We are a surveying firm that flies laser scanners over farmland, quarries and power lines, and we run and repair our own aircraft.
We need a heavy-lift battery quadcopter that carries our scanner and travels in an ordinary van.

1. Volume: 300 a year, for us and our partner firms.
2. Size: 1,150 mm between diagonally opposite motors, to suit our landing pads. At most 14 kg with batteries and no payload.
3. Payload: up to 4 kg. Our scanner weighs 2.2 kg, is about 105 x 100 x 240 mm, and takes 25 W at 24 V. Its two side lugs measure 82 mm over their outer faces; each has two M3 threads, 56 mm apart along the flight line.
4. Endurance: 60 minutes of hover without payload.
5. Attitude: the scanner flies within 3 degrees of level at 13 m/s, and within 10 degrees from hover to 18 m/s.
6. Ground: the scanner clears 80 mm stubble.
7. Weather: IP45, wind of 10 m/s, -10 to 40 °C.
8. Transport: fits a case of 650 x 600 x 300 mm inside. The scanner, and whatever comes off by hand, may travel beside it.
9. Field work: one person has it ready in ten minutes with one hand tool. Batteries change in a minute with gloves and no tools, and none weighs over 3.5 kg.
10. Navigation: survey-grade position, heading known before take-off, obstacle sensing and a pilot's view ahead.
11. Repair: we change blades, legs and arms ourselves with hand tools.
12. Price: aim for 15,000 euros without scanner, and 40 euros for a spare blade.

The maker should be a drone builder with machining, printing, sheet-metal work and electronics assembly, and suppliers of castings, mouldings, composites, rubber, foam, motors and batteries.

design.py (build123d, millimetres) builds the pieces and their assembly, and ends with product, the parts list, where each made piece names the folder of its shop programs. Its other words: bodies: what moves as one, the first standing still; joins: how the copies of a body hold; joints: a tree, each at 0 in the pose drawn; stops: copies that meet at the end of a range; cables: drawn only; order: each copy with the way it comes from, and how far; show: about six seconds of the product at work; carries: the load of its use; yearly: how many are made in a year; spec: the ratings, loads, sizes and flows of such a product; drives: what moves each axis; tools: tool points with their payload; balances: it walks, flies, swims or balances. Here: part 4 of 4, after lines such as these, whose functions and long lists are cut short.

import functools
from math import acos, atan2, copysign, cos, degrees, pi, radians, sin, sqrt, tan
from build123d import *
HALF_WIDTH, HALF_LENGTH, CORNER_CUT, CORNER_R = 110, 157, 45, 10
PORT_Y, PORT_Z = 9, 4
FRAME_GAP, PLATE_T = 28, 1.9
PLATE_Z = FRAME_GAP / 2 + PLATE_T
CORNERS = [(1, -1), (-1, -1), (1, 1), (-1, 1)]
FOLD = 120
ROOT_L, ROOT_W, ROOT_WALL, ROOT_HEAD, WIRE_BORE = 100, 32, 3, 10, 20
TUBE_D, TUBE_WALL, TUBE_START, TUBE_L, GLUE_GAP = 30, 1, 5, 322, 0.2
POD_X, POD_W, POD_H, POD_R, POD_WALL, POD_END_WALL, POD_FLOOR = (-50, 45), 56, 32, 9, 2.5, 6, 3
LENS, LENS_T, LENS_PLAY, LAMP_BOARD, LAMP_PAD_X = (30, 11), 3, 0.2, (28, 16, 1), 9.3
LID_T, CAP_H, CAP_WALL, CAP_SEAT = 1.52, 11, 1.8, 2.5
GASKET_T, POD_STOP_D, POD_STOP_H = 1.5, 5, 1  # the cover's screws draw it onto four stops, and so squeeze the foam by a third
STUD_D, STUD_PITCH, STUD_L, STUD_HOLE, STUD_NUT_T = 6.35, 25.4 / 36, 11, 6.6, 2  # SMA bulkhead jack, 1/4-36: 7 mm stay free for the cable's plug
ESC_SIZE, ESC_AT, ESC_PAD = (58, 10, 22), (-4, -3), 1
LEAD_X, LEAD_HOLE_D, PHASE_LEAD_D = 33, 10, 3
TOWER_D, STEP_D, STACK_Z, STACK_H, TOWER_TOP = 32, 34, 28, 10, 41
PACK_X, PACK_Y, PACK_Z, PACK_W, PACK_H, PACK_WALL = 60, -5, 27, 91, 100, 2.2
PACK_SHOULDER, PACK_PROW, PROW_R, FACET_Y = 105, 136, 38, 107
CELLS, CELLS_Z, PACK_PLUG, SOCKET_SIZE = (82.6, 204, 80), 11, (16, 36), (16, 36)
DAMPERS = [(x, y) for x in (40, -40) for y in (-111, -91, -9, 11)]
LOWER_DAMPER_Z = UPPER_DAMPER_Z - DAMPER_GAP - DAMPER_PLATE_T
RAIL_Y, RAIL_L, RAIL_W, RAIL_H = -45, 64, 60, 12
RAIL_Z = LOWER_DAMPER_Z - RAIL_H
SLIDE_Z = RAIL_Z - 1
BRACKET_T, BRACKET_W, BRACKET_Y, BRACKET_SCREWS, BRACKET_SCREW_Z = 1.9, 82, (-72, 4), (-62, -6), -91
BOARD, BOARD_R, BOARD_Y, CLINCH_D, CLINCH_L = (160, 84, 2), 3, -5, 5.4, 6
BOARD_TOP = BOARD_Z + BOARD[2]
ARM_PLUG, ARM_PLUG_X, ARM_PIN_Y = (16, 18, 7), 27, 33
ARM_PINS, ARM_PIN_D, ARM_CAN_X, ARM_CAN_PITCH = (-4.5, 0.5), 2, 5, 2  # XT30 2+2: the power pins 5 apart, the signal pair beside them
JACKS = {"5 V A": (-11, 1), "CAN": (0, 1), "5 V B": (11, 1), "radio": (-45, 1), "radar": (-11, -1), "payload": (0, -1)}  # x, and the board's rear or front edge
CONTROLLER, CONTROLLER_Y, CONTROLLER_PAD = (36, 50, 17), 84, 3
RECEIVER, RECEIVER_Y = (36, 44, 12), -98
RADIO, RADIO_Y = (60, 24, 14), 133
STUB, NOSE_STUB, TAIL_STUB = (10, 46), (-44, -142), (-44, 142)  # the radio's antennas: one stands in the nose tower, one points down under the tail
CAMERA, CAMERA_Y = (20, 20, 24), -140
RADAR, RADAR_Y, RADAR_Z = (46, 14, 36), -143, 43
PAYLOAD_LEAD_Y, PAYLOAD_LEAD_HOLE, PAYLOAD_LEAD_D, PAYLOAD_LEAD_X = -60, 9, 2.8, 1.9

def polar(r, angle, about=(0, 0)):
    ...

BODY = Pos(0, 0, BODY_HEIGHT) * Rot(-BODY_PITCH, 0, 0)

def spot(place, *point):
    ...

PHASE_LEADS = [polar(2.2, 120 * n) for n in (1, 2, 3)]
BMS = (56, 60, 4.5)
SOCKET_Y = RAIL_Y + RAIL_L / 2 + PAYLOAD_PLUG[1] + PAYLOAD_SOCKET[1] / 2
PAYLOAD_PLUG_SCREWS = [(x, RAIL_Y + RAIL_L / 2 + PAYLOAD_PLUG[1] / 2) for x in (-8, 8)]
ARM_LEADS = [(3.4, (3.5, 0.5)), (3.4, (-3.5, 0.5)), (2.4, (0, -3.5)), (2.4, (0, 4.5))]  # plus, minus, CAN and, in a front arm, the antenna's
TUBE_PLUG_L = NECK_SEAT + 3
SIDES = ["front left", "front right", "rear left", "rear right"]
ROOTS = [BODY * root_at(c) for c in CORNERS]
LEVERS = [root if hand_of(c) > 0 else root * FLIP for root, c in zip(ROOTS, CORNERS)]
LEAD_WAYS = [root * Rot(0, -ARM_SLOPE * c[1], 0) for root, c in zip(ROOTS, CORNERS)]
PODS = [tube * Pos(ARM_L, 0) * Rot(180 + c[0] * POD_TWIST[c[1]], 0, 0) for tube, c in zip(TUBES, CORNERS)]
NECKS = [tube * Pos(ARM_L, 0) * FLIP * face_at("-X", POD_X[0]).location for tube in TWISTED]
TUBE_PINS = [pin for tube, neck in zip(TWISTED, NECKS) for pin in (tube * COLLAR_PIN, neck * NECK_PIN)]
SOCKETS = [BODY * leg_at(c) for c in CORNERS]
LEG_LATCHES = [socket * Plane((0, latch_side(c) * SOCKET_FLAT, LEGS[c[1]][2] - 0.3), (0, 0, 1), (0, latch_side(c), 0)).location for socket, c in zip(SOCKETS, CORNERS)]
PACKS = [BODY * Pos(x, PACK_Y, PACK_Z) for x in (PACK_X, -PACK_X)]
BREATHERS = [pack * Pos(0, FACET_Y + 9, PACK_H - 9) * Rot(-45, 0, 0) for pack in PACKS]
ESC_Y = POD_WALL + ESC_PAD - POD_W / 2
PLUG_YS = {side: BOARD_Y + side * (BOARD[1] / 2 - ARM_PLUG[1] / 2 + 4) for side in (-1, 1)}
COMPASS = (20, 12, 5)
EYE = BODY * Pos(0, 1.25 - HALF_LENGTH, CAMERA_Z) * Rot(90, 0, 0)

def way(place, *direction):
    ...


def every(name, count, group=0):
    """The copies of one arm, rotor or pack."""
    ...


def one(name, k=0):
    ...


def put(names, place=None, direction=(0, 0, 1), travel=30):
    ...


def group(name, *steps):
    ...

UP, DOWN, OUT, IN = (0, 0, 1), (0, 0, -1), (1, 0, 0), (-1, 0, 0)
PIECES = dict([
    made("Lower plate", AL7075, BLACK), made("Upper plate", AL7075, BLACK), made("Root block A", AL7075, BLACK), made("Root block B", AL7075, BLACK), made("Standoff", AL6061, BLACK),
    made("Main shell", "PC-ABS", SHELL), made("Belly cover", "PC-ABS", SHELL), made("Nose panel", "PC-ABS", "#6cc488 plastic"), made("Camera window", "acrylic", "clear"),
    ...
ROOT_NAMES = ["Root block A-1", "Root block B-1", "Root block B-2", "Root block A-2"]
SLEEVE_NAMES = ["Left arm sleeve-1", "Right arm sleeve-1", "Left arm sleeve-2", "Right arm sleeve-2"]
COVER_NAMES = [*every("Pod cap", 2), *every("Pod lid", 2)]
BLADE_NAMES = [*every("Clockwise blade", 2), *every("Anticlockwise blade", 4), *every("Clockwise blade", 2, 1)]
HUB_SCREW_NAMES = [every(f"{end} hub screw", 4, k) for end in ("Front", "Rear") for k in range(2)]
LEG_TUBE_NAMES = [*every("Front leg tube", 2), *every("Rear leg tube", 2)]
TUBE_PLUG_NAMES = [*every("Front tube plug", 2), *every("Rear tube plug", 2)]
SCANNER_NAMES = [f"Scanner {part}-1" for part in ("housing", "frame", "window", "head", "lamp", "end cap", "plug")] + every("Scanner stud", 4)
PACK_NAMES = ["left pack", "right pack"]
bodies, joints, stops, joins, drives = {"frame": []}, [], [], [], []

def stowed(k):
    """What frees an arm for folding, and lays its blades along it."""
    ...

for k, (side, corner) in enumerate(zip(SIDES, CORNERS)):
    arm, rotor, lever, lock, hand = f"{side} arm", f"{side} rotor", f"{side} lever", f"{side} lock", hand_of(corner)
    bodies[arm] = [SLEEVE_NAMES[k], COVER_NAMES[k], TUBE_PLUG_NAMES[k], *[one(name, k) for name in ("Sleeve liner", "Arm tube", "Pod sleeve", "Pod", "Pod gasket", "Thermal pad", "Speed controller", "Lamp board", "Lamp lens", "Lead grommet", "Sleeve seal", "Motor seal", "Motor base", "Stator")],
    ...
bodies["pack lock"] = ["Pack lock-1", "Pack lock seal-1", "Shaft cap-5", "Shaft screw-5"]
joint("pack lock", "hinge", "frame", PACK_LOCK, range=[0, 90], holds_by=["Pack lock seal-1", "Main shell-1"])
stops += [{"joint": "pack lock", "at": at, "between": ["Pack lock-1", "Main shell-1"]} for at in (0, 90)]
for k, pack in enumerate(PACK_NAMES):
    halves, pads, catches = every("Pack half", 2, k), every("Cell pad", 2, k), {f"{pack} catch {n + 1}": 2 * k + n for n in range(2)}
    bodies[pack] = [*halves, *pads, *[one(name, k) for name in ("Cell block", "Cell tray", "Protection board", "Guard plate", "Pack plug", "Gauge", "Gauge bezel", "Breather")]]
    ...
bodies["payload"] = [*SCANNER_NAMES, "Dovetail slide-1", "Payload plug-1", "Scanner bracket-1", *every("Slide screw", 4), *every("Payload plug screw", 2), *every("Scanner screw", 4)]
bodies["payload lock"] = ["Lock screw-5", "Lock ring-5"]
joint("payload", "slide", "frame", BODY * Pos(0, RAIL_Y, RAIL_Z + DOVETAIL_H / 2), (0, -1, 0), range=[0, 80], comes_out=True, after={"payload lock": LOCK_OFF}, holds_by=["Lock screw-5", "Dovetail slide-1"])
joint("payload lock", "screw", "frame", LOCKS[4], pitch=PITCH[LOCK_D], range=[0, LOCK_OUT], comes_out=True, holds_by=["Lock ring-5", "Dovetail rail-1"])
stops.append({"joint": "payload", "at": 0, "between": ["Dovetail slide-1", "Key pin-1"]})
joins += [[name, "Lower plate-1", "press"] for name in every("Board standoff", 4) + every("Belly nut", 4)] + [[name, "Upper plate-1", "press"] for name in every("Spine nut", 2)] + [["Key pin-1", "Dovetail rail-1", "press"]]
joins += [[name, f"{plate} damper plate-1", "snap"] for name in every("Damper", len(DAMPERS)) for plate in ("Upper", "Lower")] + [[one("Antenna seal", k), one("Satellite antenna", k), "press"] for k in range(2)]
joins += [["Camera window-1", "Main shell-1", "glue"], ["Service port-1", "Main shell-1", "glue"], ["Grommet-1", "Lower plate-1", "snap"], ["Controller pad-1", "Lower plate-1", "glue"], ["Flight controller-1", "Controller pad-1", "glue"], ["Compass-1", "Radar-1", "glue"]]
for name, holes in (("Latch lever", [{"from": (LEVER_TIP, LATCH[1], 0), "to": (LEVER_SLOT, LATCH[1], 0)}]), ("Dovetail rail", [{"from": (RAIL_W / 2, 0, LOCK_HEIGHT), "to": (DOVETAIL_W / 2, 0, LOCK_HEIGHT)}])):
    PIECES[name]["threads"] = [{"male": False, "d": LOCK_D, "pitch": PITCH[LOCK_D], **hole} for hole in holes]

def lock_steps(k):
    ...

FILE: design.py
def arm_steps(k):
    """A motor is built up, screwed to its pod, and the pod to its arm."""
    pod, side, lower, upper = PODS[k], SIDES[k], 2 * k, 2 * k + 1
    bearing = lambda n: [one("Bearing outer ring", n), one("Bearing inner ring", n)]
    cover = [group(f"{side} cap", put(one("Satellite antenna", k)), put(one("Antenna seal", k), pod), put(COVER_NAMES[k], pod), put(one("Antenna nut", k), pod)), put(f"@{side} cap", pod, DOWN)] if k < 2 else [put(COVER_NAMES[k], pod, DOWN)]
    return [
        group(f"{side} bell", put(one("Motor bell", k)), put(one("Magnet ring", k), pod, DOWN), put(one("Motor shaft", k), pod, UP, 50), put(one("Bearing spacer", k), pod, DOWN)),
        group(f"{side} motor", put(one("Motor base", k)), put(bearing(upper), pod), put(one("Stator", k), pod), put(f"@{side} bell", pod, UP, 40), put(one("Shim", k), pod, DOWN), put(one("Bearing sleeve", k), pod, DOWN), put(bearing(lower), pod, DOWN),
              put(one("Shaft cap", k), pod, DOWN), put(one("Shaft screw", k), pod, DOWN)),
        *cover[:-1],
        group(f"{side} pod", put(one("Pod", k)), put(one("Lead grommet", k), pod), put(one("Motor seal", k), pod), put(f"@{side} motor", pod), put(every("Motor screw", 4, k), pod, DOWN, 45), put(one("Lamp board", k)) | {"path": [way(pod, -4, 0, 0), way(pod, 0, 0, -30)]}, put(one("Lamp lens", k), pod, OUT),
              put(one("Thermal pad", k), pod, DOWN), put(one("Speed controller", k), pod, DOWN), put(one("Pod gasket", k), pod, DOWN), cover[-1], put(every("Cover screw", 4, k), pod, DOWN)),
        group(f"{side} sleeve", put(SLEEVE_NAMES[k]), put(one("Sleeve liner", k), pod, OUT, 50), put(one("Hinge bush", lower), BODY, DOWN), put(one("Hinge bush", upper), BODY)),
        group(f"{side} arm", put(one("Arm tube", k)), put(one("Pod sleeve", k), pod, OUT, 50), put(one("Tube pin", upper), TUBE_PINS[upper]), put(f"@{side} sleeve", pod, IN, 50), put(one("Tube pin", lower), TUBE_PINS[lower]),
              put(TUBE_PLUG_NAMES[k], pod, OUT), put(one("Sleeve seal", k), pod, OUT), put(f"@{side} pod", pod, OUT),
              *[put(every("Pod sleeve screw", 2, 2 * k + n)) | {"path": [way(NECKS[k], 0, 0, 15), way(NECKS[k], x, 0, 0)]} for n, x in enumerate((-30, 30))]),
        put(one("Joint seal", k), ROOTS[k], OUT), put(f"@{side} arm", ROOTS[k], OUT), put(one("Hinge pin", k), BODY, UP, 40), put(one("Hinge clip", k), ROOTS[k], OUT, 10),
        put(one("Lever wave washer", k), BODY, UP, 10), put(one("Latch lever", k), LEVERS[k], (0, -1, 0), 20), put(one("Lever pin", k), BODY), put(one("Lever clip", k), ROOTS[k], OUT, 10), *lock_steps(k)]


def propeller_steps(k):
    """The two blades are weighed and paired within 0.1 g; the propeller is then balanced with putty in the yoke's wells, and the bell with putty inside its rim."""
    pod, side = PODS[k], SIDES[k]
    washers = every("Blade washer", 4, k)
    spacer = [put(one("Hub spacer", k), pod)] if k < 2 else []
    return [*spacer, group(f"{side} propeller", put(one("Hub yoke", k)), put(washers[0::2], pod), put(BLADE_NAMES[2 * k:2 * k + 2], pod), put(washers[1::2], pod), put(every("Blade wave washer", 2, k), pod),
                  put(one("Hub plate", k), pod), put(every("Blade bolt", 2, k), pod), put(every("Blade nut", 2, k), pod, DOWN)), put(f"@{side} propeller", pod), put(HUB_SCREW_NAMES[k], pod)]


def socket_steps(k):
    name = f"{SIDES[k].capitalize()} socket-1"
    return [group(f"{SIDES[k]} socket", put(name), put(one("Leg latch", k), LEG_LATCHES[k]), put(one("Leg latch screw", k), LEG_LATCHES[k])), put(f"@{SIDES[k]} socket", SOCKETS[k]), put(every("Socket screw", 2, k), BODY, UP, 45)]


def leg_steps(k):
    leg = f"{SIDES[k]} leg"
    return [group(leg, put(LEG_TUBE_NAMES[k]), put(one("Leg ferrule", k), SOCKETS[k], DOWN, 40), put(one("Foot", k), SOCKETS[k])), put(f"@{leg}", SOCKETS[k], UP, 40)]


def pack_steps(k):
    halves, pads = every("Pack half", 2, k), every("Cell pad", 2, k)
    cells = f"{PACK_NAMES[k]} cells"
    return [group(cells, put(one("Cell tray", k)), put(one("Cell block", k), BODY), put(one("Protection board", k), BODY), put(one("Guard plate", k), BODY), put(pads[0], BODY, OUT), put(pads[1], BODY, IN)),
            group(PACK_NAMES[k], put(halves[0]), put(one("Pack plug", k), BODY, IN), put(f"@{cells}", BODY, IN, 60), put(halves[1], BODY, IN, 60),
                  put([one("Gauge", k), one("Gauge bezel", k)], BODY, (0, -sqrt(0.5), sqrt(0.5))), put(one("Breather", k), BREATHERS[k])), put(f"@{PACK_NAMES[k]}", BODY, UP, 60)]


FORWARD, BACK = (0, -1, 0), (0, 1, 0)
order = [  # every lead is plugged in while the frame is open; the shell comes after the payload mount, with its service port on a loop of lead
    put("Lower plate-1"), put(every("Board standoff", 4), BODY, DOWN), put(every("Belly nut", 4), BODY),
    *[step for k, side in enumerate(SIDES) for step in (group(f"{side} root", put(ROOT_NAMES[k]), put(one("Root collar", k), ROOTS[k], IN, 80), put(every("Root dowel", 2, k), BODY, DOWN)), put(f"@{side} root", BODY))],
    put(every("Standoff", 4), BODY), put(every("Lower frame screw", 20), BODY, DOWN), put(every("Payload post", 4), BODY, DOWN), put(every("Post screw", 4), BODY),
    put("Radio antenna-2", BODY, DOWN), put("Antenna nut-4", BODY),
    group("power board", put("Power board-1"), put([*every("Pack socket", 2), *every("Arm connector", 4)], BODY)),
    put("@power board", BODY), put(every("Board screw", 4), BODY),
    put("Controller pad-1", BODY), put(["Flight controller-1", "Satellite receiver-1", "Radio-1"], BODY), put(every("Module screw", 8), BODY, DOWN),
    *[step for k in range(4) for step in arm_steps(k)],
    group("upper plate", put("Upper plate-1"), put(every("Spine nut", 2), BODY, DOWN), put("Radio antenna-1", BODY), put("Antenna nut-3", BODY, DOWN), put("Camera-1", BODY, DOWN), put(every("Camera screw", 2), BODY),
          put("Radar bracket-1", BODY), put(every("Radar foot screw", 2), BODY), put(every("Radar foot nut", 2), BODY, DOWN),
          put("Radar-1", BODY, FORWARD), put(every("Radar screw", 2), BODY, BACK), put("Compass-1", BODY), put(every("Standoff", 4, 1), BODY, DOWN), put(every("Upper frame screw", 4, 4), BODY)),
    put("@upper plate", BODY, UP, 60), put(every("Upper frame screw", 16), BODY), put(every("Root pad", 4), BODY),
    put("Belly cover-1", BODY, DOWN, 60), put(every("Belly screw", 8), BODY, DOWN), put("Grommet-1", BODY, DOWN),
    *[step for k in range(4) for step in socket_steps(k)],
    group("rail", put("Dovetail rail-1"), put("Key pin-1", BODY)),
    group("payload mount", put("Lower damper plate-1"), put("@rail", BODY, DOWN), put("Payload socket-1", BODY, DOWN), put([*every("Rail screw", 4), *every("Payload socket screw", 2)], BODY), put(every("Damper", len(DAMPERS)), BODY),
          put("Upper damper plate-1", BODY), put(every("Travel stop", 4), BODY, DOWN), put(every("Travel stop screw", 4), BODY)),
    put("@payload mount", BODY, DOWN), put(every("Post screw", 4, 1), BODY, DOWN, 40),
    group("shell", put("Main shell-1"), put("Pack lock-1", BODY), put("Pack lock seal-1", BODY, DOWN, 90), put("Shaft cap-5", BODY, DOWN, 90), put("Shaft screw-5", BODY, DOWN, 90),
          put("Camera window-1", EYE), put("Service port-1", BODY, OUT), put(every("Socket seal", 2), BODY), put("Nose panel-1", BODY, UP, 60), put(every("Panel screw", 2), BODY)),
    put("@shell", BODY, UP, 90), put(every("Pack catch", 4), BODY), put([*every("Shell screw", 4), *every("Spine screw", 2)], BODY),
    *[step for k in range(4) for step in leg_steps(k)],
    group("scanner", put("Scanner bracket-1"), put("Dovetail slide-1", BODY), put("Payload plug-1", BODY), put([*every("Slide screw", 4), *every("Payload plug screw", 2)], BODY, DOWN), put(SCANNER_NAMES, BODY, DOWN),
          put(every("Scanner screw", 2), BODY, OUT), put(every("Scanner screw", 2, 1), BODY, IN)),
    put("@scanner", BODY, FORWARD, 240), *lock_steps(4),
    *[step for k in range(4) for step in propeller_steps(k)], *pack_steps(0), *pack_steps(1)]


# Rails and what they feed
#   44.4 V bus, 35 A in hover with the scanner and 97 A at the peak: two packs in parallel, each through its protection board (fuse, precharge, and the switch that its button opens to cut the drives) and its keyed socket on the power board
#   a pack's switch closes onto a live bus only if its voltage is within 0.5 V of the other's, which it reads over CAN, so that neither charges the other
#   the packs are charged off the aircraft, through the same plug; the service port carries data only
#   each motor, 31 A at the peak: three 16 AWG phase leads from the 60 A speed controller in its pod; that draws 24 A by two 14 AWG leads from its arm connector, has a CAN pair, and stops when the commands cease
#   each lamp board, 5 V 60 mA: two leads from its speed controller
#   each of the four regulators on the power board has a 2 A fuse of its own; they switch at 400 kHz, and at 2 A their 3.5 A chokes see peaks of 2.4 A at most
#   5 V A and 5 V B, 2 A each: the flight controller's two inputs; it feeds and reads the receiver and the compass
#   12 V, 2 A: the radar, which the flight controller reads, and the radio, which feeds the camera
#   24 V, fused at 2 A: the payload socket; its data, time pulse and trigger come from the flight controller
#   each voltage has a plug of its own width on the power board, so that no lead can be swapped onto another: 12 V two poles, CAN four, 24 V five, 5 V six
#   satellite antennas: a coaxial cable through each front arm to the receiver; radio antennas: a coaxial cable each
# The braid round each arm's leads, and the plugs at the leads' ends, are left out
cables = []


def cable(d, colour, *points):
    """points: (body, frame, place, direction)"""
    cables.append({"d": d, "finish": f"{colour} rubber", "through": [[body, spot(frame, *at), way(frame, *direction)] for body, frame, at, direction in points]})


def inside(*points, body="frame", frame=BODY):
    return [(body, frame, at, direction) for at, direction in points]


def along_arm(k, y, z):
    """From the root block's open end, across the hinge and down the tube, to the pod. In the tube the leads are set into a retractile coil, which gives the 60 mm that folding takes and draws them back."""
    start, r, pitch, phase = 60, 10.5, 46, degrees(atan2(z, y))
    turns = [((start + pitch * a / 360, *polar(r, phase + a)), Vector(pitch / 2 / pi, *polar(r, phase + a + 90)).normalized()) for a in range(0, 5 * 360 + 1, 90)]
    plug = [((x, y, z), OUT) for x in (TUBE_START + TUBE_L - 3, TUBE_START + TUBE_L + TUBE_PLUG_L + 3)]
    return [*inside(((-ROOT_L, y, z), OUT), ((-30, y, z), OUT), frame=ROOTS[k]), *inside(((15, y, z), OUT), *turns, *plug, body=f"{SIDES[k]} arm", frame=LEAD_WAYS[k])]


ESC_FACE, PLUG_Z, JACK_Z = ESC_Y + ESC_SIZE[1], BOARD_TOP + ARM_PLUG[2] / 2, BOARD_TOP + 2
BOARD_FRONT, BOARD_REAR = BOARD_Y - BOARD[1] / 2 + 1, BOARD_Y + BOARD[1] / 2 - 1
CONTROLLER_FRONT, RECEIVER_REAR, RADIO_FRONT = CONTROLLER_Y - CONTROLLER[1] / 2, RECEIVER_Y + RECEIVER[1] / 2, RADIO_Y - RADIO[1] / 2
for k, corner in enumerate(CORNERS):
    in_pod = functools.partial(inside, body=f"{SIDES[k]} arm", frame=PODS[k])
    for (d, at), (colour, across, x_end, z_end) in zip(ARM_LEADS, (("red", ARM_PINS[0], -6, 1), ("black", ARM_PINS[1], -11, -5), ("grey", ARM_CAN_X, -1, -9))):
        plug = (corner[0] * ARM_PLUG_X + corner[1] * across, PLUG_YS[corner[1]] + corner[1] * ARM_PLUG[1] / 2, PLUG_Z)
        cable(d, colour, *inside((plug, (0, corner[1], 0))), *along_arm(k, *at), *in_pod(((x_end, ESC_FACE, z_end), FORWARD)))
    for n, colour in enumerate(("blue", "yellow", "orange")):
        at = (LEAD_X + PHASE_LEADS[n][0], PHASE_LEADS[n][1])
        cable(PHASE_LEAD_D, colour, *in_pod(((16 + 3.4 * n, ESC_FACE, -4), BACK), ((*at, POD_H / 2 - POD_FLOOR - 2), UP), ((*at, STACK_Z - 2.5), UP)))
    for y, colour in ((1, "red"), (-1, "black")):
        cable(1.2, colour, *in_pod(((11 - y * 1.5, ESC_FACE, -10), BACK), ((30, y * LAMP_PAD_X, -7), OUT), ((POD_X[1] - POD_END_WALL, y * LAMP_PAD_X, 0), (0.9, 0, 0.4))))
    if k < 2:
        start = ((corner[0] * RECEIVER[0] / 2, RECEIVER_REAR - 4, -5), (corner[0], 0, 0))
        cable(ARM_LEADS[3][0], "black", *inside(start), *along_arm(k, *ARM_LEADS[3][1]), *in_pod(((0, 0, STUD_L - POD_H / 2 - POD_STOP_H - CAP_H), DOWN)))
for what, colour in (("5 V A", "red"), ("CAN", "grey"), ("5 V B", "red")):  # each a sheathed lead with its return
    x = JACKS[what][0]
    cable(2.6, colour, *inside(((x, BOARD_REAR, JACK_Z), BACK), ((x, CONTROLLER_FRONT, JACK_Z), BACK)))
cable(2.6, "grey", *inside(((0, CONTROLLER_Y + CONTROLLER[1] / 2, -5), BACK), ((0, RADIO_FRONT, -5), BACK)))
cable(2.6, "grey", *inside(((6, CONTROLLER_FRONT, 3), FORWARD), ((6, 30, 8), FORWARD), ((6, -40, 8), FORWARD), ((6, RECEIVER_REAR, -5), FORWARD)))
cable(2.4, "red", *inside(((JACKS["radio"][0], BOARD_REAR, JACK_Z), BACK), ((-23, 82, 9), BACK), ((-23, 100, 5), BACK), ((-23, RADIO_FRONT, -3), BACK)))
TOWER_WAY = lambda x, z: (((x, -85, 10), FORWARD), ((x, -112, 19), FORWARD), ((x, -121, 28), UP), ((x, -121, z - 10), UP), ((x, RADAR_Y + (RADAR if z < RADAR_Z + RADAR[2] / 2 else COMPASS)[1] / 2, z), FORWARD))
cable(2.6, "red", *inside(((JACKS["radar"][0], BOARD_FRONT, JACK_Z), FORWARD), *TOWER_WAY(-8, 55)))
for x, z in ((2, 63.5), (10, 55)):  # to the compass and the radar
    cable(2, "grey", *inside(((x, CONTROLLER_FRONT, 3), FORWARD), ((x, 30, 10), FORWARD), *TOWER_WAY(x, z)))
cable(2.4, "black", *inside(((-3, CAMERA_Y + CAMERA[1] / 2, 5), BACK), ((-3, -60, 6), BACK), ((-3, 40, 10), BACK), ((-3, 104, 10), BACK), ((-3, RADIO_Y, RADIO[2] - FRAME_GAP / 2), (0, 0.5, -0.87))))
SERVICE_LOOP = (((76, 26, 8), BACK), ((80, 52, 8), BACK), ((67, 68, 8), IN), ((55, 50, 8), FORWARD), ((44, 36, 8), IN), ((33, 50, 8), BACK))  # lets the shell lift off before the port is unplugged
cable(2.4, "black", *inside(((HALF_WIDTH - 9, PORT_Y, PORT_Z), IN), ((88, PORT_Y, PORT_Z + 1), IN), *SERVICE_LOOP, ((CONTROLLER[0] / 2, 66, 3), IN)))
cable(1.2, "black", *inside(((-RADIO[0] / 2, RADIO_Y - 6, -7), IN), ((-41, RADIO_Y - 2, 1), (-0.3, 0.5, 0.8)), ((-44, 137, 5), BACK), ((*TAIL_STUB, STUD_L - PLATE_Z), DOWN)))
cable(1.2, "black", *inside(((-13, RADIO_Y, RADIO[2] - FRAME_GAP / 2), (0, -0.5, 0.87)), ((-13, 104, 10), FORWARD), ((-13, -60, 10), FORWARD), ((-15, -105, 4), FORWARD), ((-36, -137, -6), (-0.8, -0.6, 0)), ((*NOSE_STUB, PLATE_Z - STUD_L), UP)))
TO_PAYLOAD = lambda x: (((x, PAYLOAD_LEAD_Y, -16), DOWN), ((x, PAYLOAD_LEAD_Y, -36), DOWN), ((x, PAYLOAD_LEAD_Y + 12, -48), BACK), ((x, SOCKET_Y - 11, -48), BACK), ((x, SOCKET_Y, LOWER_DAMPER_Z), DOWN))
cable(PAYLOAD_LEAD_D, "black", *inside(((0, BOARD_FRONT, JACK_Z), FORWARD), *TO_PAYLOAD(PAYLOAD_LEAD_X)))
cable(PAYLOAD_LEAD_D, "grey", *inside(((-7, CONTROLLER_FRONT, 3), FORWARD), ((-7, 30, 7), FORWARD), ((-7, -42, 7), FORWARD), *TO_PAYLOAD(-PAYLOAD_LEAD_X)))
cable(3, "black", *inside(((0, PAYLOAD_PLUG_SCREWS[0][1], SLIDE_Z), DOWN), ((0, PAYLOAD_PLUG_SCREWS[0][1], SLIDE_Z - BRACKET_T - 2.5), DOWN), body="payload"))
for pack, name in zip(PACKS, PACK_NAMES):
    in_pack, top, end = functools.partial(inside, body=name, frame=pack), CELLS_Z + CELLS[2] + 3, CELLS[1] / 2
    for d, x, colour in ((2.4, -5, "red"), (2.4, -9, "black"), (1.2, -2, "grey")):  # from the plug to the protection board, at the end far from the compass: flat straps, drawn by their thickness, and CAN
        cable(d, colour, *in_pack(((x, PACK_PLUG[1] / 2 + 3, 6), BACK), ((x, end, 6), BACK), ((x, end + 9, 15), UP), ((x, end + 9, top - 9), UP), ((x, end, top), FORWARD), ((x, BMS[1] / 2, top), FORWARD)))
    for d, x, colour in ((2.4, 10, "red"), (2.4, 17, "black"), (1, 24, "white")):  # from the cells: two straps, and the ribbon of their taps and thermistor
        cable(d, colour, *in_pack(((x, -62, top - 3), (0, 0.92, 0.4)), ((x, -BMS[1] / 2, top), BACK)))
    cable(1, "grey", *in_pack(((1, -FACET_Y - 9, PACK_H - 9), (0, 0.7, -0.7)), ((1, -end - 3, top - 2), (0, 0.8, 0.6)), ((1, 8 - end, top), BACK), ((1, -BMS[1] / 2, top), BACK)))

folded = lambda ks, angle=FOLD: {f"{SIDES[k]} arm": angle for k in ks}
stow = lambda word, share=1: {name: value * share for k in range(4) for name, value in stowed(k).items() if word in name}
spin = lambda turns: {name: 360 * turns + rest for name, rest in stow("rotor").items()}
product = {
    "name": "Survey quadcopter, 1150 mm, with laser scanner",
    "yearly": 300,
    "pieces": PIECES,
    "bodies": bodies,
    "joins": joins,
    "joints": joints,
    "stops": stops,
    "drives": drives,
    "tools": [{"on": "Dovetail rail-1", "at": spot(BODY, 0, RAIL_Y, RAIL_Z), "payload_kg": 4}],
    "balances": True,
    "carries": [{"on": ["Dovetail rail-1"], "newtons": 40}],
    "cables": cables,
    "order": order,
    "show": [{"move": spin(6), "seconds": 3, "steady": True}, {"move": {**stow("blade"), **stow("lock")}, "seconds": 0.8}, {"move": stow("lever"), "seconds": 0.4},
             {"move": folded((2, 3)), "seconds": 1}, {"move": folded((0, 1)), "seconds": 1}],
    "spec": {"grams": 13500 + 2200,
             "volts": 44.4, "watts": 1250, "run_hours": 1,  # hovering without a payload
             "ip": 45,  # pods and packs are sealed; the body has foam seals round the arms' roots, lapped seams and a varnished board, and drains under its lower plate, past the legs' sockets and through weep holes
             "loads": [{"on": "Hub yoke-3", "newtons": 75, "way": way(PODS[2], *UP)}]},  # a rotor's peak thrust
}
